We supply contract cleaners who look after halls, stations, schools and long corridors. Night staff is scarce, so they want an autonomous scrubber dryer that washes and dries hard floors alone, among racks, doors and the odd late passer-by. It must leave the floor dry in bends too, and keep clean and dirty water apart.

One technician services a whole fleet. The batteries must come out at the front, straight onto a trolley. One person must be able to push a dead machine aside. Vans without a tail lift are loaded by crane, sometimes with the machine full. The floor is wet with detergent, and knocks are daily business. The machine has to meet IEC 63327.

| Need | Target or limit |
|---|---|
| Scrubbing width | 660 mm |
| Clean water on board | 45 l |
| Working speed | 0.6 m/s |
| Run on one charge, 24 V supply | 3.5 h |
| Length and width, each | at most 1,000 mm |
| Height | at most 1,050 mm |
| Aisle in which it turns on the spot | 1,100 mm |
| Height of the filling opening | at most 950 mm |
| Mass with batteries, without water | at most 300 kg |
| Ramps, with a sharp knee at the foot | 4% |
| Head-on push that must trigger a stop | at most 100 N, anywhere up to 600 mm above the floor |
| Crane lift, full | two-leg sling at 45° |
| Push by hand on the machine | 200 N |
| Yearly volume | 150 |
| Works cost | at most EUR 14,000 each |
| Tooling, all parts together | at most EUR 100,000 |

---

The aisle decides the layout. If the drive wheels stood 300 mm behind the middle, the nose would swing on a radius of 445 + 300 = 745 mm and need an aisle of about 1,490 mm. So I put the drive axle in the middle and draw the body as a circle about it, flattened at the sides. Turning on the spot, the machine then stays almost within its own outline.

**Three brushes and a castor in one circle**

Two discs could cover 660 mm if each were about 345 mm across, but they would meet in the middle, where the front castor has to swing. Three discs of 240 mm solve this. Two stand 210 mm to each side and 200 mm ahead of the axle, leaving a gap of 180 mm. The third trails in the middle, overlapping each neighbour's track by 30 mm.

The deck weighs 23 to 25 kg, so it presses each brush down with about 80 N. With a friction of 0.35 on a radius of 0.1 m, a brush needs about 2.8 N·m. The gearmotors give 5.5 N·m at 200 rpm. The deck hangs on four 150 mm links and is lifted 40 mm by a self-locking 750 N actuator. The actuator's pin rides in slots, so at work the deck floats on its own weight.

For traction I take the full machine, 228 + 45 + 3 = 276 kg. A 4% ramp needs 108 N and rolling about 60 N, and I allow 100 N for squeegee and brushes. On wheels of 140 mm radius that is 268 × 0.14 / 2 = 19 N·m each. The gearmotors give 32 N·m, at 246°/s, which is 0.6 m/s. Each wheel hub runs in its own pair of 40 mm bore bearings, so the motor shaft is spared the wheel's load. The tyre's middle lies just 8 mm outside the outer bearing's.

With castors front and rear, the foot of a ramp can lift the drive wheels. The front castor's wheel touches down 244 mm ahead of the axle, so a 4% knee asks it to rise 10 mm. In reverse the castor turns round and its wheel stands 320 mm ahead, where the knee asks for 13 mm. A sprung castor with 12 mm of travel would be about 1 mm short there, so I take one with 15 mm.

The squeegee is 870 mm wide, 105 mm beyond the brushes on each side. It swings 25° each way about a post near the axle's middle, so it trails into the track in bends. It also rolls 1.5° on its arm to follow the floor. Its knobs sit in open slots, from which a snagged beam pulls free.

**Ninety litres in the room for sixty**

Two rigid tanks must hold 90 l. Behind the axle I have roughly 0.26 m² of plan, and below the level at which the float shuts off the suction that gives about 60 l. The missing 30 l would raise the tank by about 115 mm and put the filler near 970 mm, over the limit. So clean water goes into a soft bag inside the tank, and dirty water takes the room that the bag gives up. The filler's mouth then lies at about 850 mm.

The suction turbine can pull 10 kPa when blocked, which is over 2 kN on the lid. Grooves in the tank and lid stiffen them, and three ties hold the tank's front rim to the steel bulkhead.

Water use is about 0.2 l/min, so 45 l lasts 3.75 h, about as long as the batteries at full suction.

**A hood that feels**

A separate bumper ring would miss a table edge at 600 mm, so the whole hood is the bumper. It hangs from a hinge under its crown, 858 mm up, and leans on two sprung rams. Each spring has about 1.5 N/mm and is pressed 22.5 mm when the limit switches trip. That gives 2 × 1.5 × 22.5 × 0.513 = 35 N·m, of which the hood's own weight takes off about 18. The remaining 17 N·m means roughly 25 N at the scanner slot and 66 N at 600 mm.

The same hinge lets the hood open 65° onto a latching stay. In the batteries' lane its edge then hangs at about 725 mm, and the pole caps end at 544 mm. Both blocks slide straight out forward at platform height.

**What 150 a year allows**

An injection mould for a hood this size would take more than the tooling allowance. I form the hood from one 4 mm ABS sheet, with 2° of draft, and rout its openings. Tank and lid are rotomoulded polyethylene, also with 2° of draft wherever they shrink onto the mould. The frame is laser-cut S235, 4 to 8 mm thick for the most part, with some tube and bar, welded and powder coated. It needs a fixture but no dies. Near the wet floor I use stainless links, arm and yoke. Cost also spoke for two sealed lead blocks of 12 V and 96 Ah. They would weigh 66 kg, which the mass limit allows, but at full suction they would run only about 2.4 h. So I take two lithium iron phosphate blocks of the same size, with 12.8 V and 150 Ah, which weigh 34 kg. I order them for use in series, at 100 A and for 5 s at 150 A, since all motors at their peak draw 97 A and the controls 4 A. They need a charger made for them, which at the socket's 20 A takes about 6 h.

Motors, actuators, castors, wheels, brushes, turbine, pumps, sensors and controls are bought. For lifting, each eye sees 276 × 9.81 / (2 × sin 45°) = 1,915 N, or 195 kg, which is 1,354 N upward and as much sideways. A plain fixed M8 eye can't take that, so I use swivel eyes rated 300 kg in any direction. Plates on both sides of each eye lead the load into the bulkhead.

**Leads, hoses, assembly**

Power and signals drop from the electronics shelf through two oblong ducts behind the batteries. The CAN bus's last plug, at the power board, holds a 120-ohm resistor, as an open end would throw the signals back. The hood's leads run along its hinge axis, where they only twist. The water hose hangs to the deck in a slack S. The suction hose is a stretch hose, because the squeegee lifts and swings.

The welded frame first gets its pumps, then the drives, arch, tank and lid. Squeegee linkage and deck follow from below, then castors, wheels and skins. Electronics, batteries and hood go on last. A lever at the back lifts both wheel brakes for pushing. The stop button, a lifted hood or a plugged-in charger drops the main contactor, and the brakes close. The lever latches, though, and if it is left over they stay open, so a switch in it keeps the contactor off until it is back. The switch's lead follows the left brake cable under the rear beam and comes up the left duct.

**Check against the brief**

- Scrubbing width: met, 660 mm.
- Clean water: met, about 45.7 l in the bag. That its seals keep dirty water out is to be tested.
- Speed: met in the open, 0.6 m/s. Within 1 m of anything that scanner or sonars see it is held to 0.2 m/s, so beside racks and in corridors it is missed. The slow field must be cut to the lane ahead, and the stopping distance worked out again.
- Run time: not shown yet. At full suction the sum passes by only about 5%, on assumed friction and efficiency and without the cells' ageing, so the current has to be measured and the ageing added. The brushes need 176 W and level travel 160 N × 0.6 m/s = 96 W, which at 70% efficiency take 389 W. With 225 W for three-quarter suction and about 90 W for pumps and controls that is 704 W or 29.3 A, and 80% of 150 Ah then gives about 4.1 h. At full suction, 779 W or 32.5 A, it is still 150 × 0.8 / 32.5 = 3.7 h. The need is 32.5 × 3.5 / 0.8 = 142 Ah, for which lead blocks would grow by half, with 9 mm free under the shelf.
- Length, width, height: met, about 903, 877 (over the squeegee's guard rollers) and 921 mm. With the squeegee swung fully out in a bend, length and width grow to about 920 and 910 mm.
- Turning aisle: met, the rollers sweep at most about 990 mm.
- Filling height: met, about 850 mm.
- Mass: met, about 228 kg.
- Ramp: met by calculation for torque and castor travel, 15 mm against 10 mm forward and 13 mm in reverse. Grip on wet floors is to be tested, above all when backing over the knee, where the castor's spring takes the most load off the drive wheels.
- Contact force: about 66 N at 600 mm by calculation, to be tested. The hinge feels pushes along the travel only; the sides rely on sensors. In a bend the squeegee's end stands about 55 mm outside the hood and trips nothing; it needs a switch of its own.
- Crane lift: to be tested. The eyes are at 65% of their rating, but the hoop under them and its welds need a proof lift.
- 200 N push: the path runs from the handle through the lid's hinges into the bulkhead; to be tested, as is the effort of pushing a dead machine.
- Battery exchange at the front: met, two blocks of 17 kg each.
- Drying in bends and IEC 63327: to be tested.
- Wet floor and knocks: open. Deck and frame are painted mild steel, and drive motors and actuators have no sealing class yet. That class must be fixed, and paint and hood tried with detergent and blows.
- Cost and tooling: not costed. The formed hood, rotomoulded tank and laser-cut frame serve them; the lithium batteries cost more than lead, and their price has to be checked.

Some weak spots remain to be solved. With the hood fully open, its gaps to arch, screen, hinge and open lid are only 1 to 4 mm, which is tight for a formed sheet, and its screw holes leave only about half a millimetre for setting. Before release the stay must be changed to stop the hood a few degrees sooner; the batteries' lane has room for that. This hardly widens the gaps to hinge and screen, so the hood's rear lip must be reshaped there. The suction hose works only as a stretch type.

design.py (build123d, millimetres) builds the pieces and their assembly, and ends with product, the parts list, where each made piece names the folder of its shop programs. Its other words: bodies: what moves as one, the first standing still; joins: how the copies of a body hold; joints: a tree, each at 0 in the pose drawn; stops: copies that meet at the end of a range; loops: pins that close a linkage; followers: pushed along until they touch; rolls: how it runs on the floor; springs: their two ends; cables: drawn only; order: each copy with the way it comes from, and how far; show: about six seconds of the product at work; along: threaded on before the wire is fixed; carries: the load of its use; yearly: how many are made in a year; spec: the ratings, loads, sizes and flows of such a product; drives: what moves each axis; tools: tool points with their payload. Part 1 of 6:

FILE: design.py
"""Autonomous floor scrubber dryer, 660 mm. It travels toward -y; the origin is on the floor under the middle of the drive axle.

It stands parked, with brush deck and squeegee raised. The skin is a circle about the origin with two flat flanks: hood, arch, tank.
Running gear hangs under a welded platform; batteries and electronics stand on it in front, the tank behind.
"""

import functools
import math

from build123d import *


def sin(degrees):
    return math.sin(math.radians(degrees))


def cos(degrees):
    return math.cos(math.radians(degrees))


def tan(degrees):
    return math.tan(math.radians(degrees))


SIDES = (-1, 1)  # right, left
HOME = Location()
UP = (Align.CENTER, Align.CENTER, Align.MIN)
DOWN = (Align.CENTER, Align.CENTER, Align.MAX)
CLEAR = {3: 3.4, 4: 4.5, 5: 5.5, 6: 6.6, 8: 9}  # clearance holes, ISO 273 medium
PITCH = {3: 0.5, 4: 0.7, 5: 0.8, 6: 1, 8: 1.25, 10: 1.5}
FAR = 1200  # longer than anything here: for cuts that go right through

# Hood
HOOD_R, HOOD_TOP, HOOD_LOW, HOOD_SHOULDER, HOOD_HALF, HOOD_BACK = 445, 873, 45, 222, 420, -53
HOOD_WALL = 4
HOOD_DRAFT, CROWN_FALL = 2, 2.5
LIP_TOP, LIP_DEEP, LIP_OUT, LIP_RAMP, LIP_ROUND, LIP_CENTRE = 877, 10, 6, 45, 10, (208, 643)  # LIP_RAMP in degrees
SLOT_LOW, SLOT_TOP, SLOT_END, SLOT_ROUND = 110, 161, -98, 4
SONAR_Z, SONAR_ANGLES = 546, (-62.5, -37.5, -12.5, 12.5, 37.5, 62.5)
LOW_SONAR_Z, LOW_SONAR_ANGLE, LOW_SONAR_TILT = 200, 37.5, 14
SONAR_HOLE, SONAR_SEAT, SONAR_SINK, DIMPLE_SLOPE = 25.5, 20, 5, 22
PAD_ANGLE, PAD_SINK, PAD_LOW, PAD_TOP = 50, 2, 285, 720
PAD_SCREW_X, PAD_SCREW_Z = 22, (320, 432, 544)
WINDOW_Z, WINDOW_W, WINDOW_H, WINDOW_ROUND, PANE = 622, 32, 56, 6, (43, 54, 9)  # the opening as seen from the front
WINDOW_X = (HOOD_R - PAD_SINK - HOOD_WALL / 2) * sin(PAD_ANGLE)
POD_ANGLE, POD_OUT, POD_HALF, POD_TOP, POD_FRONT_SLOPE, POD_BACK_SLOPE = 47.5, 18, 33, 76, 50, 38
POD_SCREWS = ((-26, 55), (-2, 55))  # from the pod's middle toward the rear, and up
RING_SCREW_Z = (85, 179)
RING_SCREW_ANGLES = ((-60, -30, -15, 0, 15, 30, 60), (-60, -45, -30, -15, 0, 15, 30, 45, 60))
TIE_Y = -88
CLIP_SPOTS = ((0, 663), (-65, 663), (65, 663), (-68, 438), (68, 438))  # angle, height
BEACON_Y, BEACON_SCREW_Y, BEACON_LEAD_HOLE = -125, 28, 12

# Tank, membrane and lid
PLATFORM_TOP, SEAM = 308, 693
TANK_R, TANK_HALF, TANK_FRONT, TANK_ROUND = 455, 411, 48, 10
TANK_WALL = 6
RECESS_X, RECESS_BACK, RECESS_TOP = -225, 182, 552
CORE_DRAFT = 2  # on all that tank and lid shrink onto in their moulds
CHANNEL_HALF, CHANNEL_FRONT, CHANNEL_TOP, CHANNEL_Y = 150, 354, 612, 398  # at the back, for both hoses and the brake lever
GROOVE_IN, GROOVE_W, GROOVE_DEEP, RIM_W = 17, 12, 2, 38
FOAM_T = 10  # gasket, turbine seal and silencer
TANK_SCREWS = ((-190, 70), (190, 70), (-200, 365), (200, 365))
RIM_TIES, RIM_TIE_Z = (-170, -10, 170), 668  # they hold the tank's front to the bulkhead against suction
INLET_AT, OUTLET_AT, DRAIN_AT, EXHAUST_AT = (0, 412), (170, 305), (-245, 305), (-376, -24)
LEVEL_AT, LEVEL_THREAD, LEVEL_HOLE = (-372, 588), 12, 12.5  # 16 below the level at which the float shuts
HOLDER_Z, LEVER_Z, LEVER_SCREWS = 475, 470, (-24, -52)
PIPE_D, PIPE_WALL, PIPE_SEAL_D, OUTLET_D, OUTLET_SEAL_D, DRAIN_D = 40, 2, 50, 25, 35, 42
TURBINE_X, TURBINE_Z = -285, 652
RIVET_NUT = {4: (6, 14), 5: (7, 15), 6: (9, 18)}  # body, length
RIB_X, RIB_W, RIB_DEEP, RIB_FRONT, RIB_BACK, RIB_TOP = (-100, 80, 260), 56, 22, 32, 310, 640  # they carry 10 kPa of suction
BAG_X, BAG_Y, BAG_R, BAG_TOP, BAG_ROUND, BAG_WALL = (-208, 371), (88, 346), 414, 676, 8, 2  # holds 45 l
NECK_D, NECK_HOLE, NECK_TOP, SPIGOT_LOW, SPIGOT_HOLE = 54, 50, SEAM - GROOVE_DEEP, 282, 20.5
BRIDGE_W, BRIDGE_T, BRIDGE_D, NECK_TUBE_L, NECK_SEAL = 30, 3, 88, 24, (60, 84, 6)  # seal: inside, outside, thick
LID_R, LID_TOP, LID_LOW, LID_SHOULDER, LID_FALL, LID_ROUND = 461, 849, 698, 200, 2, 8
LID_WALL = 5
LID_RIB_X, LID_RIB_W, LID_RIB_DEEP, LID_RIB_FRONT, LID_RIB_R = (-270, -180, -90, 0, 90, 180, 270), 30, 40, 96, 328
LEDGE_Z, LEDGE_R, LEDGE_FRONT, LEDGE_COVE = 736, 362, 192, 14
PORT_X, PORT_Y, PORT_D = 160, 130, 50
FLAP_SCREW_R, FLAP_SCREW_ANGLES, FILLER_GASKET_T = 43, (90, 210, 330), 2
HANDLE_R, HANDLE_Z, HANDLE_D, HANDLE_WALL, HANDLE_SPAN, HANDLE_POSTS = 403, 768, 32, 1.5, 118, (-42, 0, 42)
SPACER_D, SPACER_HOLE, SPACER_L = 12, 12.2, 54.1
HINGE_X, HINGE_Y, HINGE_Z, HINGE_W, HINGE_HOLE_X, HINGE_HOLE_Z = 215, -30, 837, 60, 20, (783, 826)  # holes: in the lid, in the bulkhead
GOOSENECK_R, GOOSENECK_W, GOOSENECK_LEG, HINGE_SLOT = 100, 12, -86, 20  # the leg in degrees

# Arch and skirts
ARCH_HALF, ARCH_TOP, ARCH_FRONT, ARCH_BACK, ARCH_LOW, SKIN_T = 412, 854, -48, 44, 198, 2
ARCH_KINK_Z, ARCH_KINK, ARCH_KINK_R, ARCH_SHOULDER = 762, 36, 10, 205
ARCH_STEP_Z, ARCH_STEP_BACK, SEAM_GAP = 556, 53, 1
ARCH_SIDE_SCREWS, ARCH_TOP_SCREW = ((-8, 318), (-8, 536)), (-28, 735)
SOCKET_AT, SOCKET_HOLE, SOCKET_ROOM = (10, 440), 22.3, 32
FLAP_SHEET, FLAP_T, FLAP_SCREWS = (-14, 52, 400, 496), 3, ((3, 484), (45, 484))
EYE_X, CONTROLS_Y, STOP_X, KEY_X, PANEL_HOLE = 124, -10, -172, 168, 22.3
SCREEN_HALF, SCREEN_Y, SCREEN_H = 108, (-36, 30), 9  # its front edge leaves room for the lifted hood's lip
SCREEN_CUT, SCREEN_SCREWS = (180, 50), (198, 44)
SKIRT_R, SKIRT_FRONT, SKIRT_TOP, SKIRT_KINK_R = 453, 57, 306, 16
SKIRT_FLANGE_T, SKIRT_FLANGE_W, SKIRT_SCREW_R, SKIRT_SCREW_ANGLES = 4, 26, 436, (25, 42, 59)
SKIRT_END = 20  # degrees from the rear, where the tank's channel begins

# Welded frame
PLATFORM_T, PLATFORM_HALF, PLATFORM_R = 8, 405, 448
UNDER = PLATFORM_TOP - PLATFORM_T
PLATE_T, LUG_T = 8, 4
HOOP_T, HOOP_LOW, HOOP_FRONT, BULKHEAD_Y, BULKHEAD_T = 5, 285, -44, 34, 6
GUSSET_H, GUSSET_GAP = 56, 24
CHEEK_X, CHEEK_LOW, CHEEK_HALF = 306, 84, 62  # outer face
TUBE, TUBE_WALL = 40, 3
CASTOR_Y, CASTOR_H, CASTOR_HOLES, CASTOR_PLATE, FOOT_T = (-282, 245), (170, 128), (80, 60), (100, 85), 8  # front, rear
BEAM_Y = (CASTOR_Y[0] + 8, CASTOR_Y[1])
PLATFORM_NOSE = ((CHEEK_X, BEAM_Y[0] - TUBE / 2, 5), (CHEEK_X, -228, 30), (350, -158, 20), (388, -140, 20), (PLATFORM_HALF, -100, 30))  # it leaves the bumper its stroke
SCANNER_Y, SCANNER_TOP, SCANNER_HOLES, BRACKET_T, BRACKET_SCREW_Z = -375, 200, 44, 3, (222, 248)
FLOOR_SENSOR_X, FLOOR_SENSOR, FLOOR_SENSOR_PITCH = -47, (26, 44, 36), 26  # it looks out through the slot, at the floor 320 ahead of the front castor
BUFFER_Z, BUFFER_D, BUFFER_H = 160, 40, 15
UPRIGHT_X, UPRIGHT_Y, UPRIGHT_TOP = 352, (-133, -76), 652  # inner face
UPRIGHT_OUT = UPRIGHT_X + PLATE_T
BATTERY, BATTERY_X, BATTERY_Y = (330, 171, 214), 170.5, -75
BATTERY_PLAY, PAD_T, PAD_GAP = 1, 5, 4
BATTERY_TOP = PLATFORM_TOP + BATTERY[2]
FENCE_X, FENCE_L, FENCE_H, STRAP_W, STRAP_T, STRAP_FOOT = 260, 120, 15, 30, 2, 14
SHELF_Z, SHELF_T, SHELF_HALF, SHELF_FRONT, SHELF_BACK, SHELF_LIP = 553, 4, 326, -236, 14, 28  # underside
SHELF_SCREW_Z, SHELF_SIDE_SCREWS, SHELF_BACK_SCREWS = 572, (-120, -90), (-190, 0, 270)
DUCT_X, DUCT_Y, DUCT = 103, 22, (104, 17)  # cable ways behind the batteries
TRIM_X, TRIM_L, TRIM_T, TIE_PITCH = 95, 130, 1.5, 16  # where the cables pass the shelf, and are tied to it
DOSING_HOLE_AT, DOSING_HOLE = (-282, 51), 14
TIE_SPOTS = ((65, -205), (65, -80), (-62, -205), (-62, -80), (-90, 207), (60, 207), (121, 60), (138, 325), (60, 284))  # for sensor leads, detergent hose and brake cables
TIE_HOLE = 6.5
SHELF_TOP = SHELF_Z + SHELF_T
COVER_X, COVER_Y, COVER_TOP, COVER_T = (-180, 302), (-226, -4), 655, 1.5

# Drive wheels. Lengths of the bearing unit run outward from the cheek's outer face
AXLE_Z, TYRE_FROM, TYRE_W, RIM_R, CAP_R = 140, 22, 48, 118, 101
DRIVE_KEYWAY, BRUSH_KEYWAY = 3.3, 2.3  # depth in the hub, DIN 6885
DRIVE_SHAFT, DRIVE_KEY, DRIVE_KEY_AT, DRIVE_SCREW_R, DRIVE_FLANGE_T, DRIVE_PILOT, DRIVE_L = 25, (8, 7, 32), 30, 50, 10, 55, 230
SHAFT_END, RELEASE_AT, RELEASE_R, RELEASE_L = 50, -192, 58, 30  # the arm that lifts the brake, and the stop of its cable
BEARING_BORE, BEARING_D, BEARING_W, BEARING_AT, BEARING_GAP = 40, 62, 12, 3, 17  # 6908
BEARING_END = BEARING_AT + 2 * BEARING_W + BEARING_GAP
HOUSING_SPIGOT, HOUSING_FLANGE, HOUSING_FLANGE_T, HOUSING_D, HOUSING_L, HOUSING_FROM = 72, 118, 12, 78, 55, -7.5
BORE_GROOVE, SHAFT_GROOVE = (65, 2.15), (37.5, 1.85)  # DIN 472 62, DIN 471 40
SEAL_BORE, SEAL_W, SEAL_AT = 45, 7, 47.5
HUB_FROM, HUB_FLANGE, HUB_FLANGE_AT, HUB_FACE, HUB_PILOT, HUB_END, WHEEL_SCREW_R = -2, 95, 56, 64, 40, 68, 36
WEB_T, CAP_SEAT, CAP_T, CAP_DEEP = 6, 73, 2, 9

# Brush deck, raised
BRUSH_D, BRUSH_SPOTS = 240, ((-210, -200), (210, -200), (0, -70))
DECK_LIFT, BRISTLE_H, DISC_D, DISC_T = 40, 38, 212, 18
DISC_TOP = DECK_LIFT + BRISTLE_H + DISC_T
DECK_Z, DECK_T = 110, 6  # underside
DECK_TOP = DECK_Z + DECK_T
BRUSH_SHAFT, BRUSH_KEY, BRUSH_PILOT, BRUSH_SCREW_R, BRUSH_MOTOR_H, NOZZLE_R = 15, (5, 5, 20), 40, 35, 168, 60
BAYONET_BOSS, BAYONET_FLANGE, BAYONET_NECK, BAYONET_D, BAYONET_LUG = 34, 90, 56, 76, 36  # the lug in degrees
BAYONET_Z = (-16, -10, 0.5, 8, 12)  # end, lug's top, flange's underside and top, boss
GUTTER_DEEP, GUTTER_LIP, GUTTER_R, GUTTER_HOLES, GUTTER_HOLE = 9, 65, 71, 12, 10
DETENT_D, DETENT_SEAT, DETENT_R, DETENT_ANGLE = 6, 6.1, 33, 32.5
LINK_L, LINK_W, LINK_X, LINK_Y, LINK_Z = 150, 26, 94, -55, (204, 262)
LINK_RISE = math.degrees(math.asin(DECK_LIFT / 2 / LINK_L))
TOWER_Y = LINK_Y - LINK_L * cos(LINK_RISE)
BUSH_D, BUSH_FLANGE, SHOULDER_D = 12, 1, 10
DECK_PIN_Y, DECK_PIN_Z, DECK_FLOAT, ACTUATOR_L = -160, 132, 30, 155
ROD_EYE_W, REAR_EYE_W, EYE_PLAY, PIN_D, PIN_HOLE, PIN_GROOVE = 18, 29, 0.5, 8, 8.2, (6, 0.75)
INNER_FORK, OUTER_FORK = ROD_EYE_W / 2 + EYE_PLAY, REAR_EYE_W / 2 + EYE_PLAY
MANIFOLD_AT, MANIFOLD, MANIFOLD_BARBS = (135, -135), (20, 94, 16), (-28, -14, 0, 14, 28)

# Squeegee. Sizes are those of the lowered squeegee; it is drawn raised by SQUEEGEE_RISE degrees
SWING_Y, SWING, LIFT_PIN, SQUEEGEE_RISE = 10, 25, (85, 162), 8
POST_D, POST_FLANGE, POST_FLANGE_T, POST_SCREW_R, POST_SINK, POST_L = 20, 65, 9, 24, 13.6, 96
BLOCK, BLOCK_BORE, BLOCK_H, BLOCK_TOP = 30, 23, 92.5, UNDER - POST_FLANGE_T - 1.7
ROD_PIN, ACTUATOR_SLOPE, ARM_FLOAT, SPRING_PINS = (182, 176), 34, 6, ((43, 164), (43, 232))
PULL_SPRING_D, PULL_SPRING_WIRE, PULL_SPRING_COILS, PULL_SPRING_FREE = 16, 2.5, 16, 64  # inside its hooks; 104 N lowered, 155 N raised
ARM_Z, ARM_T, ARM_BACK, ARM_HALF, ARM_WINDOW = 146, 6, 336, 110, (186, 284)
ROLL_Z, ROLL, GUIDE_X, YOKE_GAP, YOKE_LEG_X, YOKE_LEG_W = 116, 1.5, 90, 1, 110, 50  # ROLL degrees are 11 mm at the tips
GUIDE_SLOT = (19, 11)
YOKE_Y = ARM_BACK + YOKE_GAP
BLADE_R, BLADE_CENTRE, BLADE_SPAN, BLADE_H, BLADE_T = 560, -160, 50.6, 55, 3
FRONT_R, FRONT_SPAN, BEAM_W, BEAM_T, BEAM_SPAN = 612, 42.6, 48, 20, 50
FRONT_CENTRE = BLADE_CENTRE + BLADE_R - BEAM_W - FRONT_R
BLADE_SCREW_PITCH, BLADE_SCREWS, BLADE_SCREW_Z, CLAMP_H, CLAMP_T = (10.5, 13), 8, 45, 26, 1.5  # degrees: front, rear
PORT_AT, PORT_TUBE, PORT_BORE, PORT_H = (0, BLADE_CENTRE + BLADE_R - BEAM_W / 2), 38, 34, 30
KNOB_Y, BLADE_BEND = 376, 3  # at work the beam is level, and the blades are bent by so much from tip to tip
TRAILER_X, TRAILER_Y, TRAILER_SCREWS, TRAILER_BAR = 215, 395, (325, 345), 24
ROLLER_D, ROLLER_W, ROLLER_H, ROLLER_BORE, ROLLER_ANGLE, ROLLER_R = 50, 20, 23, 8.2, 48.6, 551

# Bumper: the hood sits on two carriers, whose bow is hinged under the crown. It lies on two sprung rams, and is lifted to reach brushes and batteries
PIVOT_Y, PIVOT_Z, KNUCKLE_R, BUMP, HOOD_OPENS = -60, 858, 10, 2, 65  # BUMP degrees are 27 mm at the ring; lifted, the beacon stops short of the open lid
HOOD_LUG_OUT = EYE_X + GUSSET_GAP / 2 + PLATE_T
BOW_D, BOW_WALL, BOW_BEND, BOW_LEG_Y, BOW_LEG_Z, BOW_TOP = 20, 1.5, 50, -226, (575, 665), (215, -88, 830)
CARRIER_T, CARRIER_HALF, CARRIER_Z, CARRIER_BACK, TAB_Z, TAB_OUT = 3, 34, (311, 655), -187, ((325, 402), (614, 650)), 382
SPRING_Z, SPRING_D, SPRING_WIRE, SPRING_COILS, SPRING_FREE, SPRING_L = 345, 13, 1.4, 14, 66, 48
SEAT_T, RAM_L, RAM_TRAVEL, STOP_BUFFER, STOP_BUFFER_Z = 20, 70, 21, (20, 10), 386
SPRING_X = UPRIGHT_OUT + SEAT_T / 2
SWITCH_Z, SWITCH_Y, SWITCH_SCREW_PITCH, SWITCH_REST = 632, -160, 20, 2  # the shut hood presses the plunger in by SWITCH_REST
STAY_ROOT, STAY_TIP, STAY_D, STAY_ROD, STAY_EYE = (-125, 640), (-230, 370), 10, 6, 12  # it swings inside the left upright, clear of the limit switch
STAY_TIP_L, STAY_SPACER = 16, 6  # the shoulder that carries the rod's eye, and the spacer between eye and carrier
SENSOR_EARS, SENSOR_EAR_T, APERTURE = 52, 2.2, (32, 36)
STRIP_T, STRIP_SPAN, STRIP_Z, TIE_W = 6, 66, ((72, 98), (163, 192)), 22

# Standard parts: head and key of each thread
BUTTON_HEAD = {3: (5.7, 2), 4: (7.6, 2.5), 5: (9.5, 3), 6: (10.5, 4), 8: (14, 5)}  # ISO 7380
CAP_HEAD = {3: (5.5, 2.5), 4: (7, 3), 5: (8.5, 4), 6: (10, 5), 8: (13, 6)}  # ISO 4762
SHOULDER_HEAD = {8: (13, 5.5, 6, 11), 10: (16, 7, 8, 13)}  # ISO 7379: head, its height, thread, its length
M8_FLATS, M8_NUT_H, CLIP_T, WASHER_T = 13, 6.8, 0.7, 1.5

# Bought units
UNITS = {  # where each stands, and its body
    "Fuse holder": ((265, 715), (110, 30, 32)), "Contactor": ((290, 775), (56, 56, 66)),
    "Water pump": ((215, 120), (120, 62, 66)), "Solenoid valve": ((240, -75), (34, 34, 58)), "Dosing pump": ((-215, 130), (56, 50, 70)),
    "Flow meter": ((240, 10), (34, 34, 58)), "Converter": ((60, 740), (130, 90, 38)),
    "Computer": ((-88, -100), (140, 150, 58)), "Drive controller": ((78, -154), (112, 70, 38)), "Safety relay": ((226, -162), (90, 70, 58)),
}
UNDER_PLATFORM = ("Water pump", "Solenoid valve", "Dosing pump", "Flow meter")
ON_BULKHEAD, ON_SHELF = ("Fuse holder", "Contactor", "Converter"), ("Computer", "Drive controller", "Safety relay")
SOCKETS = {"Fuse holder": (4, 1), "Contactor": (3, 1), "Converter": (4, 1), "Computer": (7, 1), "Drive controller": (6, 1), "Safety relay": (5, 2)}  # in a row, rows
UNIT_EAR, UNIT_FOOT, BARB_D, BARB_L = 14, 3, 6, 14
ELBOW_D, ELBOW_OUT = 10, 9  # the solenoid valve's angled outlet
BOARDS = {"Power board": ((214, -64), (160, 110)), "Sensor board": ((66, -52), (120, 80))}
PLUGS = {
    "Power board": {"plus": (-42, -45), "minus": (-60, -45), "turbine": (54, 43), "right brush": (-54, 43), "middle brush": (-18, 43), "left brush": (18, 43), "bus": (-72, -20),
                    "deck lift": (-26, -47), "squeegee lift": (-6, -47), "Water pump": (18, -47), "Solenoid valve": (38, -47), "Dosing pump": (58, -47)},
    "Sensor board": {"supply": (-40, 32), "bus in": (-52, -8), "bus out": (52, -8), "right": (-14, 32), "left": (14, 32), "beacon": (40, 32), "Level switch": (-36, -33), "Flow meter": (36, -33)},
}
BOARD_T, BOARD_MARGIN, STANDOFF_H = 1.6, 5, 10
GEAR_D, ENCODER_D, ENCODER_L, BRUSH_MOTOR_D = 80, 60, 32, 90
ACTUATOR_W, ACTUATOR_OFFSET, ROD_D = 36, 38, 18
TURBINE_D, TURBINE_L, TURBINE_SCREW_R, TURBINE_EARS, TURBINE_GAP, BOBBIN = 145, 135, 83, 30, 7, 15  # TURBINE_EARS in degrees
HORN_OFFSET, HORN_LEAN, HORN_L, HORN_Z = 52, 18, 85, 51  # the turbine's outlet
FLOAT_Y, FLOAT_D, FLOAT_CAGE, FLOAT_LIFT = 225, 50, 130, 54
DRAIN_THREAD, DRAIN_PITCH, FITTING_D, FITTING_L = 41.91, 2.309, 52, 16  # G1 1/4
DRAIN_TAIL, DRAIN_BORE, DRAIN_DROP, DRAIN_REACH, INLET_TAIL = 32, 27, 72, 40, 40
VALVE_NECK, VALVE_D, VALVE_L, VALVE_BALL, DRAIN_BALL_Z, HOLDER_H = 40, 56, (-38, 72), 42, 36, 34  # about its holder
AIR_HOSE, DRAIN_HOSE = 44, 38  # outside
LEVER_L, LEVER_SWING, LEVER_CABLES = 110, 70, (7, -84, 10)
CASTOR_D, CASTOR_W, CASTOR_TRAIL, CASTOR_T, CASTOR_FORK = 100, 32, 38, 3, 44
SPRUNG_PIVOT, SPRUNG_STOP, SPRUNG_SEAT, SPRUNG_SWING = (-22, -88), (10, -70), (40, -59), 13.6  # the swing lifts the wheel by 15
TRAILER_D, TRAILER_W, TRAILER_H, TRAILER_STEM = 35, 16, 43, 25
SWITCH_BODY, PLUNGER_X, PLUNGER_D = (20, 30, 32), 11, 7
SCANNER_W, SCANNER_H, SONAR_THREAD, SONAR_L, PANEL_THREAD = 60, 86, 25, 20, 22
TERMINAL_AT, TERMINAL_H, TERMINAL_D, POLE_LUG_T, POLE_LUG_L, MAIN_LEAD = (135, -55), 11, 18, 2, 28, 9
CONNECTOR_SPOTS, CONNECTOR, CONNECTOR_PITCH, PLUG_L = ((-230, -165), (-282, -165)), (46, 50, 21), 20, 36  # for the right and the left battery

SONAR_FACE, BEACON_D, BEACON_BASE, BEACON_LENS, BEACON_FLUTES = 34, 86, 31, 22, 36
STOP_D, STOP_H, KEY_H, KEY_RING = 30, 22, 40, (20, 1.4)
EYE_INSIDE, EYE_BAR, EYE_Z = 20, 8, 22
EYE_BASE, EYE_JOURNAL, EYE_HEAD, EYE_THREAD_L, SWIVEL_PLAY = (24, 3), (11, 9), (15, 13), 20, 0.1  # the swivel's steps: diameter, top
LID_OPENS, FLAP_OPENS = 75, 100
FILLER_D, FILLER_T, FILLER_FLAP_D, FILLER_H, FILLER_PIN, FILLER_KNUCKLE = 98, 4, 78, 17, (-42, 10), 10
CANISTER, CANISTER_AT, CANISTER_CAP = (168, 106, 172), (-312, 115), (48, 20, 30)  # cap: diameter, height, place


def aim(at, way, across=None):
    """A place at a point, with its z along a direction."""
    return Plane(at, across, way).location if across else Plane(at, z_dir=way).location


def facing(angle, z, radius=HOOD_R, tilt=0):
    """A place on an upright cylinder about the origin, so many degrees left of straight ahead: z outward, y up."""
    return Rot(0, 0, angle) * Pos(0, -radius, z) * Rot(90 - tilt, 0, 0)


def flank(x):
    """The plane across the robot at x: its own x is y, its own y is z."""
    return Plane.YZ.offset(x)


def across(y):
    """The plane across the travel at y: its own x is x, its own y is z, and it looks forward."""
    return Plane.XZ.offset(-y)


def level(z):
    return Plane.XY.offset(z)


def oblong(x0, x1, y0, y1, radius=0):
    """A rectangle between limits, as a sketch."""
    with BuildSketch() as sketch:
        with Locations(((x0 + x1) / 2, (y0 + y1) / 2)):
            if radius:
                RectangleRounded(abs(x1 - x0), abs(y1 - y0), radius)
            else:
                Rectangle(abs(x1 - x0), abs(y1 - y0))
    return sketch.sketch


def centred(width, depth, radius=0):
    return oblong(-width / 2, width / 2, -depth / 2, depth / 2, radius)


def outline(*corners):
    """A polygon through corners (x, y) or (x, y, radius), as a sketch."""
    points = [c[:2] for c in corners]
    if sum(a[0] * b[1] - a[1] * b[0] for a, b in zip(points, points[1:] + points[:1])) < 0:
        points.reverse()
    with BuildSketch() as sketch:
        Polygon(*points, align=None)
        for x, y, radius in (c for c in corners if len(c) > 2):
            fillet(sketch.vertices().sort_by_distance((x, y, 0))[0], radius)
    return sketch.sketch


def plan(radius, half, front, corner):
    """The rear body from above: a circle with two flats and a straight front."""
    with BuildSketch() as sketch:
        Circle(radius)
        add(oblong(-half, half, front, FAR), mode=Mode.INTERSECT)
        fillet(sketch.vertices().group_by(Axis.Y)[0], corner)
    return sketch.sketch


def portal(half, low, top, centre, kink=0):
    """The body from the front: upright flanks, round shoulders about centre, and a flat top."""
    with BuildSketch() as sketch:
        shoulder = top - centre[1]
        add(outline((-centre[0] - shoulder, low), (centre[0] + shoulder, low), (centre[0] + shoulder, top, shoulder), (-centre[0] - shoulder, top, shoulder)))
        add(oblong(-half, half, -FAR, FAR), mode=Mode.INTERSECT)
        if kink:
            fillet(sketch.vertices().group_by(Axis.Y)[1], kink)
    return sketch.sketch


def turned(*corners):
    """A solid of revolution about z through corners (radius, z) or (radius, z, rounding)."""
    with BuildPart() as part:
        with BuildSketch(Plane.XZ):
            add(outline(*corners))
        revolve(axis=Axis.Z)
    return part.part


def sharp_edges(part, least=30):
    """The outside and the inside corners of a solid, as two lists of edges."""
    outside, inside = [], []
    faces = part.faces()
    for edge in part.edges():
        pair = [face for face in faces if any(edge.is_same(e) for e in face.edges())]
        if len(pair) == 2:
            a, b = (face.normal_at(edge @ 0.5) for face in pair)
            if a.get_angle(b) > least:
                (inside if part.is_inside(edge @ 0.5 + (a - b).normalized() * 0.5) else outside).append(edge)
    return outside, inside


# Hood: one vacuum-formed sheet, with the bumper ring, both pods and all dimples in it
def sonar_places():
    high = [facing(angle, SONAR_Z, HOOD_R - SONAR_SINK) for angle in SONAR_ANGLES]
    return high + [facing(side * LOW_SONAR_ANGLE, LOW_SONAR_Z, HOOD_R - 1, LOW_SONAR_TILT) for side in SIDES]


def pad_place(side, z=0, inset=0):
    return facing(side * PAD_ANGLE, z, HOOD_R - PAD_SINK - inset)


def pod_place(side, z=0):
    return facing(side * POD_ANGLE, z, HOOD_R + POD_OUT)


def ring_screw_places():
    return [facing(angle, z) for z, angles in zip(RING_SCREW_Z, RING_SCREW_ANGLES) for angle in angles]


def tie_place(side, z):
    x = HOOD_HALF - (HOOD_BACK - TIE_Y) * tan(HOOD_DRAFT)
    return Pos(side * x, TIE_Y, z) * Rot(0, 0, side * (90 - HOOD_DRAFT)) * Rot(90, 0, 0)


def crown_z(radius):
    return HOOD_TOP - radius * tan(CROWN_FALL)


def beacon_place():
    return Pos(0, BEACON_Y, crown_z(-BEACON_Y)) * Rot(CROWN_FALL, 0, 0)


def clip_places():
    """Where the five screws of the sensor harness's clips stand; the upper three are on the shoulder."""
    places = []
    for angle, z in CLIP_SPOTS:
        rise = math.degrees(math.asin(max(z - crown_z(HOOD_R) + HOOD_SHOULDER * tan(45 - CROWN_FALL / 2), 0) / HOOD_SHOULDER))
        places.append(facing(angle, z, HOOD_R - HOOD_SHOULDER * (1 - cos(rise)), rise))
    return places


def pod_form(side, inset, low):
    """A pod about its outer face; its rear flank is flat enough to leave the tool."""
    deep, spans = POD_OUT + 12, []
    for depth in (inset, deep):
        front, back, top = ((depth - inset / cos(slope)) / tan(slope) for slope in (POD_FRONT_SLOPE, POD_BACK_SLOPE, 45))
        spans.append((-depth, -side * (POD_HALF + front), side * (POD_HALF + back), POD_TOP + top))
    with BuildPart() as pod:
        for z, x0, x1, top in spans:
            with BuildSketch(level(z)):
                add(oblong(x0, x1, low - 20, top))
        loft(ruled=True)
        fillet([e for e in pod.edges() if e.center().Z > -deep + 0.1 and e.center().Y > low - 19], 8 - inset)
    return pod.part


@functools.cache
def hood_form(inset, low=HOOD_LOW, back=HOOD_BACK):
    """The hood as a solid, so far inside its outer face."""
    half, lean = HOOD_HALF - inset, tan(HOOD_DRAFT)
    seat = SONAR_SEAT + inset * tan(DIMPLE_SLOPE / 2)
    with BuildPart() as lip:
        ridge, edge, root = HOOD_BACK - LIP_DEEP + inset * tan(LIP_RAMP / 2), half + LIP_OUT, HOOD_HALF - 2 * LIP_OUT
        core = across(back) * portal(root, low - 30, LIP_TOP - 3 * LIP_OUT, LIP_CENTRE, kink=28)
        toe = ridge - (edge - root) / tan(LIP_RAMP)
        with BuildSketch(level(low - 30)):
            add(outline((root, back), (edge + (back - ridge) * lean, back), (edge, ridge, LIP_ROUND - inset), (root, toe)))
        sweep(path=Wire(core.edges().sort_by(Axis.Z)[1:]))
        extrude(core, amount=back - toe, dir=(0, -1, 0))
    with BuildPart() as hood:
        with BuildSketch(Plane.XZ):
            radius = HOOD_R - inset
            add(outline((0, low), (radius, low), (radius, crown_z(radius) - inset, HOOD_SHOULDER - inset), (0, crown_z(0) - inset)))
        revolve(axis=Axis.Z, revolution_arc=-180)
        with BuildSketch():  # the flanks
            add(outline((-half, HOOD_BACK), (-half + FAR * lean, HOOD_BACK - FAR), (half - FAR * lean, HOOD_BACK - FAR), (half, HOOD_BACK)))
        extrude(amount=FAR, mode=Mode.INTERSECT)
        add(lip.part)
        for side in SIDES:
            add(pod_place(side) * pod_form(side, inset, low))
            with BuildSketch(Plane(pad_place(side, 0, inset) * Rot(0, 90, 0))):  # flat pad under the window and its six screws
                add(outline((0, PAD_LOW), (-10, PAD_LOW - 40), (-10, PAD_TOP), (0, PAD_TOP)))
            extrude(amount=60, both=True, mode=Mode.SUBTRACT)
        with Locations(*sonar_places()[len(SONAR_ANGLES):]), Locations((0, 0, -inset)):  # the low sonars look upward from a mound
            mound = SONAR_SEAT + 3 - inset * tan(20)
            Cone(mound + 14, mound, 12, align=DOWN)
        with Locations(*sonar_places()), Locations((0, 0, -inset)):
            Cone(seat, seat + 20 / tan(DIMPLE_SLOPE), 20, align=UP, mode=Mode.SUBTRACT)
        split(bisect_by=level(low), keep=Keep.TOP)
    return hood.part


def make_hood():
    with BuildPart() as hood:
        add(hood_form(0))
        add(hood_form(HOOD_WALL, HOOD_LOW - 10, HOOD_BACK + 10), mode=Mode.SUBTRACT)
        with BuildSketch(Plane.YZ):  # scanner slot
            add(oblong(-FAR, SLOT_END, SLOT_LOW, SLOT_TOP, SLOT_ROUND))
        extrude(amount=FAR, both=True, mode=Mode.SUBTRACT)
        with BuildSketch(Plane.XZ), Locations((-WINDOW_X, WINDOW_Z), (WINDOW_X, WINDOW_Z)):  # windows, routed from the front
            RectangleRounded(WINDOW_W, WINDOW_H, WINDOW_ROUND)
        extrude(amount=HOOD_R, mode=Mode.SUBTRACT)
        with Locations(*sonar_places()):
            Cylinder(SONAR_HOLE / 2, 24, mode=Mode.SUBTRACT)
        pads = [pad_place(side, z) * Pos(way * PAD_SCREW_X, 0) for side in SIDES for z in PAD_SCREW_Z for way in SIDES]
        with Locations(*pads, *ring_screw_places(), *clip_places(), *[tie_place(side, z) for side in SIDES for z in RING_SCREW_Z]):
            Cylinder(CLEAR[5] / 2, 16, mode=Mode.SUBTRACT)
        with Locations(*[pod_place(side, z) * Pos(side * x, 0) for side in SIDES for x, z in POD_SCREWS]):
            Cylinder(CLEAR[3] / 2, 12, mode=Mode.SUBTRACT)
        with Locations(beacon_place()):
            Cylinder(BEACON_LEAD_HOLE / 2, 16, mode=Mode.SUBTRACT)
            with GridLocations(0, 2 * BEACON_SCREW_Y, 1, 2):
                Cylinder(CLEAR[4] / 2, 16, mode=Mode.SUBTRACT)
    return hood.part


# Tank: rotomoulded; fresh water lies in the membrane, and dirty water takes the room round it
def tank_plan(inset, corner=20):
    return plan(TANK_R - inset, TANK_HALF - inset, TANK_FRONT + inset, corner)


def tank_rib(inset):
    """A groove that runs along the floor and up the front, where it narrows with the draft."""
    low, back, top, lean = PLATFORM_TOP - 50, RIB_BACK + inset, RIB_TOP + inset, tan(CORE_DRAFT)
    floor, wall = PLATFORM_TOP + RIB_DEEP + inset, TANK_FRONT + RIB_FRONT + inset
    widths = [(RIB_W / 2 + inset - (z - PLATFORM_TOP) * lean, z) for z in (low, top + 10)]
    with BuildPart() as rib:
        with BuildSketch(Plane.YZ):
            add(outline((0, low), (back + (floor - low) * lean, low), (back, floor, 12 + inset), (wall, floor, 16 - inset), (wall - (top - floor) * lean, top, 12 + inset), (0, top)))
        extrude(amount=RIB_W, both=True)
        with BuildSketch(Plane.XZ):
            add(outline(*widths, *[(-x, z) for x, z in reversed(widths)]))
        extrude(amount=-FAR, mode=Mode.INTERSECT)
        fillet(rib.edges().filter_by(lambda e: abs(e.center().X) > 1 and e.center().Y > 1 and e.center().Z > low + 1), 10 + inset)
    return rib.part


def tank_recess(x0, x1, y0, y1, top, inset):
    """A pocket from below, with draft; the limits are those of its ceiling."""
    with BuildPart() as recess:
        with BuildSketch(level(top + inset)):
            add(oblong(x0 - inset, x1 + inset, y0 - inset, y1 + inset))
        extrude(amount=-top, taper=-CORE_DRAFT)
        fillet(recess.edges().filter_by(lambda e: e.center().Z > PLATFORM_TOP / 2), 14 + inset)
    return recess.part


def core_draft(z):
    return (z - PLATFORM_TOP) * tan(CORE_DRAFT)


def channel_place(side, z):
    """A place on one side wall of the tank's channel: z into the channel, y up."""
    return aim((side * (CHANNEL_HALF - core_draft(z)), CHANNEL_Y, z), (-side * cos(CORE_DRAFT), 0, -sin(CORE_DRAFT)), (0, -side, 0))


def wall_nut_places():
    ties = [aim((x, TANK_FRONT, RIM_TIE_Z), (0, -1, 0)) for x in RIM_TIES]
    return ties + [channel_place(-1, HOLDER_Z)] + [channel_place(1, LEVER_Z) * Pos(0, y) for y in LEVER_SCREWS]


@functools.cache
def tank_form(inset):
    with BuildPart() as tank:
        with BuildSketch(level(PLATFORM_TOP + inset)):
            Circle(TANK_R - inset)
            add(oblong(inset - TANK_HALF, TANK_HALF - inset, TANK_FRONT + inset, FAR), mode=Mode.INTERSECT)
        extrude(amount=SEAM - PLATFORM_TOP - 2 * inset)
        add(tank_recess(-2 * TANK_HALF, RECESS_X, 0, RECESS_BACK - core_draft(RECESS_TOP), RECESS_TOP, inset), mode=Mode.SUBTRACT)  # for the canister
        draft = core_draft(CHANNEL_TOP)
        add(tank_recess(draft - CHANNEL_HALF, CHANNEL_HALF - draft, CHANNEL_FRONT + draft, 2 * TANK_R, CHANNEL_TOP, inset), mode=Mode.SUBTRACT)
        with Locations(*[(x, 0) for x in RIB_X]):
            add(tank_rib(inset), mode=Mode.SUBTRACT)
        fillet(sharp_edges(tank.part)[0], TANK_ROUND - inset)
    return tank.part


def make_tank():
    with BuildPart() as tank:
        add(tank_form(0))
        add(tank_form(TANK_WALL), mode=Mode.SUBTRACT)
        with BuildSketch(level(SEAM)):  # mouth
            add(tank_plan(RIM_W))
        extrude(amount=-2 * TANK_WALL, mode=Mode.SUBTRACT)
        with BuildSketch(level(SEAM)):  # groove for the gasket, and seats for the neck bridge
            add(tank_plan(GROOVE_IN, 30))
            with BuildSketch(mode=Mode.SUBTRACT):
                add(tank_plan(GROOVE_IN + GROOVE_W, 30 - GROOVE_W))
                add(oblong(PORT_X - BRIDGE_W / 2 - 0.5, PORT_X + BRIDGE_W / 2 + 0.5, 0, FAR), mode=Mode.SUBTRACT)
        extrude(amount=-GROOVE_DEEP, mode=Mode.SUBTRACT)
        with BuildSketch(level(PLATFORM_TOP)):
            for spots, d in (([OUTLET_AT], OUTLET_SEAL_D), ([DRAIN_AT], DRAIN_D), (TANK_SCREWS, RIVET_NUT[6][0])):
                with Locations(*spots):
                    Circle(d / 2)
        extrude(amount=2 * TANK_WALL, mode=Mode.SUBTRACT)
        with Locations(aim((TURBINE_X, TANK_FRONT, TURBINE_Z), (0, 1, 0))):
            Cylinder(PIPE_SEAL_D / 2, 3 * TANK_WALL, mode=Mode.SUBTRACT)
        with Locations(aim((LEVEL_AT[0], TANK_FRONT, LEVEL_AT[1]), (0, 1, 0))):
            Cylinder(LEVEL_HOLE / 2, 3 * TANK_WALL, mode=Mode.SUBTRACT)
        with Locations((*INLET_AT, CHANNEL_TOP)):  # above the highest water
            Cylinder(DRAIN_D / 2, 3 * TANK_WALL, mode=Mode.SUBTRACT)
        with Locations(*wall_nut_places()):
            Cylinder(RIVET_NUT[6][0] / 2, 3 * TANK_WALL, mode=Mode.SUBTRACT)
    return tank.part


@functools.cache
def membrane_form(inset):
    floor = PLATFORM_TOP + TANK_WALL + RIB_DEEP
    with BuildPart() as bag:
        with BuildSketch(level(floor + inset)) as base:
            Circle(BAG_R - inset)
            add(oblong(BAG_X[0] + inset, BAG_X[1] - inset, BAG_Y[0] + inset, BAG_Y[1] - inset), mode=Mode.INTERSECT)
            fillet(base.vertices(), 30 - inset)
        extrude(amount=BAG_TOP - floor - 2 * inset)
        with Locations((PORT_X, PORT_Y, NECK_TOP - inset)):
            Cylinder(NECK_D / 2 - inset, 60, align=DOWN)
        with Locations((*OUTLET_AT, SPIGOT_LOW + inset)):
            Cylinder(OUTLET_D / 2 - inset, 80, align=UP)
        outside = sharp_edges(bag.part)[0]
        fillet([e for e in outside if floor - 1 < e.center().Z < BAG_TOP + 1], BAG_ROUND - inset)
        fillet(sharp_edges(bag.part)[0], 4 - inset)
        fillet(sharp_edges(bag.part)[1], 2 + inset)
    return bag.part


def make_membrane():  # plasticised PVC, drawn full
    with BuildPart() as bag:
        add(membrane_form(0))
        add(membrane_form(BAG_WALL), mode=Mode.SUBTRACT)
        with Locations((PORT_X, PORT_Y, NECK_TOP)):
            Cylinder(NECK_HOLE / 2, 10, mode=Mode.SUBTRACT)
        with Locations((*OUTLET_AT, SPIGOT_LOW)):
            Cylinder(SPIGOT_HOLE / 2, 20, mode=Mode.SUBTRACT)
    return bag.part


def make_neck_bridge():  # it lies in two seats of the rim, and holds the membrane's neck under the left filler
    with BuildSketch() as shape:
        add(oblong(PORT_X - BRIDGE_W / 2, PORT_X + BRIDGE_W / 2, 0, FAR))
        add(tank_plan(GROOVE_IN + GROOVE_W + 0.8), mode=Mode.INTERSECT)
        with Locations((PORT_X, PORT_Y)):
            Circle(BRIDGE_D / 2)
    return plate(shape.sketch, BRIDGE_T, (NECK_HOLE + 0.4, [(PORT_X, PORT_Y)]))


def make_neck_tube():  # welded into the bridge; the membrane's neck is clipped on it
    return plate(Circle(NECK_HOLE / 2), NECK_TUBE_L, (NECK_HOLE - 2 * PIPE_WALL, [(0, 0)]))


def make_neck_seal():  # drawn free; the lid squeezes it from 6 to 4 round its shaft, and so parts fresh water from dirty
    inside, outside, thickness = NECK_SEAL
    return plate(Circle(outside / 2), thickness, (inside, [(0, 0)]))


# Lid: a rotomoulded double wall, whose crown falls toward the rear; it is airtight, so that both walls share the suction
def on_lid(x=0, y=TANK_FRONT):
    """A place on the flat of the lid's crown."""
    return Pos(x, y, LID_TOP - (y - TANK_FRONT) * tan(LID_FALL)) * Rot(-LID_FALL, 0, 0)


def handle_place(angle, radius):
    return facing(180 + angle, HANDLE_Z, radius)


def lid_rib(x, inset):
    """A groove in the underside, which carries the suction across; those in line with the fillers start behind them."""
    front = PORT_Y + PORT_D + 5 if abs(abs(x) - PORT_X) < PORT_D else LID_RIB_FRONT
    back = round(math.sqrt(LID_RIB_R**2 - x**2))
    with BuildPart() as rib:
        with BuildSketch(level(LID_LOW + LID_RIB_DEEP + inset)):
            add(oblong(x - LID_RIB_W / 2 - inset, x + LID_RIB_W / 2 + inset, front - inset, back + inset, 12 + inset))
        extrude(amount=-2 * LID_RIB_DEEP, taper=-CORE_DRAFT)
        fillet(rib.edges().group_by(Axis.Z)[-1], LID_ROUND + inset)
    return rib.part


@functools.cache
def lid_form(inset):
    with BuildPart() as lid:
        add(on_lid(0, 0) * Rot(0, 0, -90) * turned((0, -260), (LID_R - inset, -260), (LID_R - inset, -inset, LID_SHOULDER - inset), (0, -inset)))
        with BuildSketch(level(LID_LOW + inset)):
            add(oblong(inset - TANK_HALF, TANK_HALF - inset, TANK_FRONT + inset, FAR))
        extrude(amount=FAR, mode=Mode.INTERSECT)
        with BuildPart(mode=Mode.SUBTRACT) as ledge:  # the groove that the handle lies in
            with BuildSketch(level(LEDGE_Z - inset)):
                add(oblong(-FAR, FAR, LEDGE_FRONT - inset, FAR))
                Circle(LEDGE_R - inset, mode=Mode.SUBTRACT)
            extrude(amount=200)
            fillet(ledge.edges().filter_by(lambda e: e.center().Y < LID_R and abs(e.center().X) < FAR - 1 and e.center().Z < LEDGE_Z + 150), LEDGE_COVE + inset)
        with Locations(*[(side * PORT_X, PORT_Y, LID_TOP) for side in SIDES]):  # the fillers' shafts
            mouth, deep = PORT_D / 2 + 1 + inset, LID_TOP - SEAM
            Cone(mouth - deep * tan(CORE_DRAFT), mouth, deep, align=DOWN, mode=Mode.SUBTRACT)
        for x in LID_RIB_X:
            add(lid_rib(x, inset), mode=Mode.SUBTRACT)
        fillet(sharp_edges(lid.part, 20)[0], LID_ROUND - inset)
    return lid.part

def make_lid():
    with BuildPart() as lid:
        add(lid_form(0))
        add(lid_form(LID_WALL), mode=Mode.SUBTRACT)
        with Locations(*lid_nut_places()):
            Cylinder(RIVET_NUT[6][0] / 2, 3 * LID_WALL, mode=Mode.SUBTRACT)
        with Locations(*flap_screw_places()):
            Cylinder(RIVET_NUT[4][0] / 2, 3 * LID_WALL, mode=Mode.SUBTRACT)
    return lid.part


def lid_nut_places():
    hinges = [aim((side * HINGE_X + way * HINGE_HOLE_X, TANK_FRONT, HINGE_HOLE_Z[0]), (0, -1, 0)) for side in SIDES for way in SIDES]
    return hinges + [handle_place(angle, LEDGE_R) for angle in HANDLE_POSTS]


def flap_screw_places():
    return [on_lid(side * PORT_X, PORT_Y) * Rot(0, 0, angle) * Pos(FLAP_SCREW_R, 0) for side in SIDES for angle in FLAP_SCREW_ANGLES]


# Arch: three painted skins on a hoop
def arch_outline(inset, low, kink=ARCH_KINK_R):
    """The arch from the front, so far inside its skin: flank, kink, a short straight, shoulder, top."""
    shoulder = 90 - ARCH_KINK
    corner = ARCH_HALF - (ARCH_TOP - ARCH_KINK_Z) * tan(ARCH_KINK) - inset * tan(shoulder / 2)
    half = [(ARCH_HALF - inset, low), (ARCH_HALF - inset, ARCH_KINK_Z - inset * tan(ARCH_KINK / 2), kink - inset), (corner, ARCH_TOP - inset, ARCH_SHOULDER - inset)]
    return outline(*half, *[(-x, *rest) for x, *rest in reversed(half)])


def arch_band(inset, thickness, low, front, back, kink=ARCH_KINK_R):
    with BuildPart() as band:
        with BuildSketch(across(back)):
            add(arch_outline(inset, low, kink))
            add(arch_outline(inset + thickness, low - 10, kink), mode=Mode.SUBTRACT)
        extrude(amount=back - front)
    return band.part


def on_arch(side, y, z, out=0):
    return aim((side * (ARCH_HALF + out), y, z), (side, 0, 0))


def screen_places(z=0):
    return [Pos(0, sum(SCREEN_Y) / 2, z) * at for at in GridLocations(*SCREEN_SCREWS, 2, 2).locations]


def arch_openings(control_hole):
    """What skin and hoop both have in their top."""
    with BuildSketch() as holes:
        with Locations((0, sum(SCREEN_Y) / 2)):
            RectangleRounded(*SCREEN_CUT, 4)
        with Locations(*screen_places()):
            Circle(CLEAR[4] / 2)
        with Locations(*[(side * EYE_X, CONTROLS_Y) for side in SIDES]):
            Circle(CLEAR[8] / 2)
        with Locations((STOP_X, CONTROLS_Y), (KEY_X, CONTROLS_Y)):
            Circle(control_hole / 2)
    return holes.sketch


def make_arch_top():
    with BuildPart() as arch:
        add(arch_band(0, SKIN_T, SEAM + SEAM_GAP, ARCH_FRONT, ARCH_BACK))
        with BuildSketch(level(ARCH_TOP)):
            add(arch_openings(PANEL_HOLE))
        extrude(amount=-SKIN_T, mode=Mode.SUBTRACT)
        with Locations(*[on_arch(side, *ARCH_TOP_SCREW) for side in SIDES]):
            Hole(CLEAR[5] / 2, SKIN_T)
    return arch.part


def arch_side(with_socket):
    with BuildPart() as panel:
        with BuildSketch():
            add(outline((ARCH_FRONT, ARCH_LOW), (ARCH_STEP_BACK, ARCH_LOW, 3), (ARCH_STEP_BACK, ARCH_STEP_Z, 3), (ARCH_BACK, ARCH_STEP_Z), (ARCH_BACK, SEAM), (ARCH_FRONT, SEAM)))
            with Locations(*ARCH_SIDE_SCREWS):
                Circle(CLEAR[5] / 2, mode=Mode.SUBTRACT)
            if with_socket:
                with Locations(SOCKET_AT):
                    Circle(SOCKET_ROOM / 2, mode=Mode.SUBTRACT)
                with Locations(*FLAP_SCREWS):
                    Circle(CLEAR[4] / 2, mode=Mode.SUBTRACT)
        extrude(amount=SKIN_T)
    return panel.part


def make_arch_side_left():
    return arch_side(False)


def make_arch_side_right():
    return arch_side(True)


def make_socket_flap():  # rubber; it is bent up to reach the charging socket
    with BuildPart() as flap:
        with BuildSketch():
            add(oblong(*FLAP_SHEET, 6))
            with Locations(*FLAP_SCREWS):
                Circle(CLEAR[4] / 2, mode=Mode.SUBTRACT)
        extrude(amount=FLAP_T)
    return flap.part


def skirt_plan(inset):
    """The rear body, flattened on the left only, so far inside the skirt's face."""
    with BuildSketch() as sketch:
        Circle(SKIRT_R - inset)
        add(oblong(-FAR, ARCH_HALF - inset, 0, FAR), mode=Mode.INTERSECT)
    return sketch.sketch


def skirt_gap(angle):
    return outline((0, 0), (FAR * tan(angle), FAR), (-10, FAR))


def make_skirt():  # turned over, it is the right one
    corner = (ARCH_HALF, math.sqrt(SKIRT_R**2 - ARCH_HALF**2))
    lead = math.degrees(math.acos(ARCH_HALF / SKIRT_R)) + 2  # the rolled part starts after a short straight
    with BuildPart() as skirt:
        with BuildSketch():
            for inset, mode in ((0, Mode.ADD), (SKIN_T, Mode.SUBTRACT)):
                x, radius = corner[0] - inset, SKIRT_R - inset
                with BuildSketch(mode=mode):
                    add(outline((0, 0), (x, 0), (x, (radius - x * cos(lead)) / sin(lead), SKIRT_KINK_R - inset), (radius * cos(lead), radius * sin(lead))))
                    with BuildLine():
                        arc = CenterArc((0, 0), radius, lead, 90 - lead)
                        Polyline(arc @ 1, (0, 0), arc @ 0)
                    make_face()
            add(oblong(-FAR, FAR, -FAR, SKIRT_FRONT), mode=Mode.SUBTRACT)
            add(skirt_gap(SKIRT_END), mode=Mode.SUBTRACT)
        extrude(amount=(SKIRT_TOP - ARCH_LOW) / 2, both=True)
    return skirt.part


def skirt_screw_spots(side):
    return [(side * SKIRT_SCREW_R * sin(angle), SKIRT_SCREW_R * cos(angle)) for angle in SKIRT_SCREW_ANGLES]


def make_skirt_flange():
    with BuildPart() as flange:
        with BuildSketch():
            add(skirt_plan(SKIN_T + 0.02))
            add(skirt_plan(SKIN_T + SKIRT_FLANGE_W), mode=Mode.SUBTRACT)
            add(oblong(6, FAR, SKIRT_FRONT + 6, FAR), mode=Mode.INTERSECT)
            add(skirt_gap(SKIRT_END + 1), mode=Mode.SUBTRACT)
            with Locations(*skirt_screw_spots(1)):
                Circle(CLEAR[6] / 2, mode=Mode.SUBTRACT)
        extrude(amount=SKIRT_FLANGE_T / 2, both=True)
    return flange.part


def make_handle():
    with BuildPart() as handle:
        with BuildSketch(Plane.XZ.rotated((0, 0, 90 - HANDLE_SPAN / 2))), Locations((HANDLE_R, 0)):
            Circle(HANDLE_D / 2)
            Circle(HANDLE_D / 2 - HANDLE_WALL, mode=Mode.SUBTRACT)
        revolve(axis=Axis.Z, revolution_arc=HANDLE_SPAN)
        with Locations(*[facing(180 + angle, 0, HANDLE_R) for angle in HANDLE_POSTS]):
            Cylinder(CLEAR[6] / 2, HANDLE_D, align=UP, mode=Mode.SUBTRACT)
            Cylinder(SPACER_HOLE / 2, HANDLE_D, align=DOWN, mode=Mode.SUBTRACT)  # the spacer bears on the far wall
    return handle.part


def make_gasket():  # soft foam, drawn free; it is 1 wider than its groove, and the lid squeezes it from 10 to 7 with 4 kPa, 110 N in all
    with BuildPart() as gasket:
        with BuildSketch():
            add(tank_plan(GROOVE_IN - 0.5, 30.5))
            add(tank_plan(GROOVE_IN + GROOVE_W + 0.5, 29.5 - GROOVE_W), mode=Mode.SUBTRACT)
        extrude(amount=FOAM_T)
    return gasket.part


def make_filler_gasket():  # drawn free; the filler squeezes it by 20%
    return plate(Circle(FILLER_D / 2), FILLER_GASKET_T, (PORT_D + 2 * LID_ROUND, [(0, 0)]), (CLEAR[4], circle_of(FLAP_SCREW_R, 3, start=FLAP_SCREW_ANGLES[0])))


def make_window():
    with BuildPart() as window:
        with BuildSketch():
            RectangleRounded(*PANE)
        extrude(amount=2)
    return window.part


# Frame: laser-cut plate, square tube and bar, welded in a fixture
def drilled(*groups):
    """Round holes as a sketch: each group is (diameter, spots)."""
    with BuildSketch() as sketch:
        for d, spots in groups:
            with Locations(*[tuple(spot) for spot in spots]):
                Circle(d / 2)
    return sketch.sketch


def plate(shape, thickness, *holes):
    """A flat piece from its outline and its groups of holes."""
    with BuildPart() as part:
        with BuildSketch():
            add(shape)
            if holes:
                add(drilled(*holes), mode=Mode.SUBTRACT)
        extrude(amount=thickness)
    return part.part


def circle_of(radius, count, centre=(0, 0), start=0):
    return [(centre[0] + radius * cos(start + 360 * k / count), centre[1] + radius * sin(start + 360 * k / count)) for k in range(count)]


def grid(dx, dy, centre=(0, 0)):
    return [(centre[0] + i * dx / 2, centre[1] + j * dy / 2) for i in SIDES for j in SIDES]


def strap_foot(side):
    return side * BATTERY_X, BATTERY_Y - BATTERY[1] / 2 - BATTERY_PLAY - STRAP_T - STRAP_FOOT


def post_screw_spots(centre=(0, 0)):
    return circle_of(POST_SCREW_R, 3, centre, -90)


def unit_screws(*names):
    """Where the screws of these bought units stand, in the plane that carries them."""
    return [(x + way * (size[0] + UNIT_EAR) / 2, y) for (x, y), size in (UNITS[name] for name in names) for way in SIDES]


def make_platform():
    nose = [*PLATFORM_NOSE, (PLATFORM_HALF, 0)]
    with BuildSketch() as shape:
        Circle(PLATFORM_R)
        add(oblong(-PLATFORM_HALF, PLATFORM_HALF, 0, FAR), mode=Mode.INTERSECT)
        add(outline(*nose, *[(-x, *rest) for x, *rest in reversed(nose)]))
        add(oblong(-CHANNEL_HALF - 4, CHANNEL_HALF + 4, CHANNEL_FRONT - 8, FAR, 20), mode=Mode.SUBTRACT)
        with Locations((-DUCT_X, DUCT_Y), (DUCT_X, DUCT_Y)):
            SlotOverall(*DUCT, mode=Mode.SUBTRACT)
    m6 = [*skirt_screw_spots(-1), *skirt_screw_spots(1), *map(strap_foot, SIDES), *post_screw_spots((0, SWING_Y))]
    pipes = (PIPE_SEAL_D, [EXHAUST_AT]), (OUTLET_D + 20, [OUTLET_AT]), (FITTING_D + 8, [DRAIN_AT]), (DOSING_HOLE, [DOSING_HOLE_AT]), (TIE_HOLE, TIE_SPOTS)
    return plate(shape.sketch, PLATFORM_T, (6, m6), (4, unit_screws(*UNDER_PLATFORM)), (CLEAR[6], TANK_SCREWS), *pipes)


def make_cheek():
    front, back, rail = CASTOR_Y[0] - 6, CASTOR_Y[1] + TUBE / 2, UNDER - TUBE
    shape = outline((front, UNDER), (back, UNDER), (back, rail), (130, rail, 30), (CHEEK_HALF, CHEEK_LOW, 15), (-CHEEK_HALF, CHEEK_LOW, 15), (-CHEEK_HALF - 20, rail, 30), (front, rail))
    access = (14, [(LINK_Y, LINK_Z[0]), (LINK_Y, LINK_Z[1])])  # for the driver of the link screws
    return plate(shape, PLATE_T, (HOUSING_SPIGOT + 0.4, [(0, AXLE_Z)]), (CLEAR[8], circle_of(DRIVE_SCREW_R, 4, (0, AXLE_Z), 45)), access)


def square_tube(length):
    with BuildPart() as tube:
        with BuildSketch():
            RectangleRounded(TUBE, TUBE, 5)
            RectangleRounded(TUBE - 2 * TUBE_WALL, TUBE - 2 * TUBE_WALL, 5 - TUBE_WALL, mode=Mode.SUBTRACT)
        extrude(amount=length)
    return tube.part
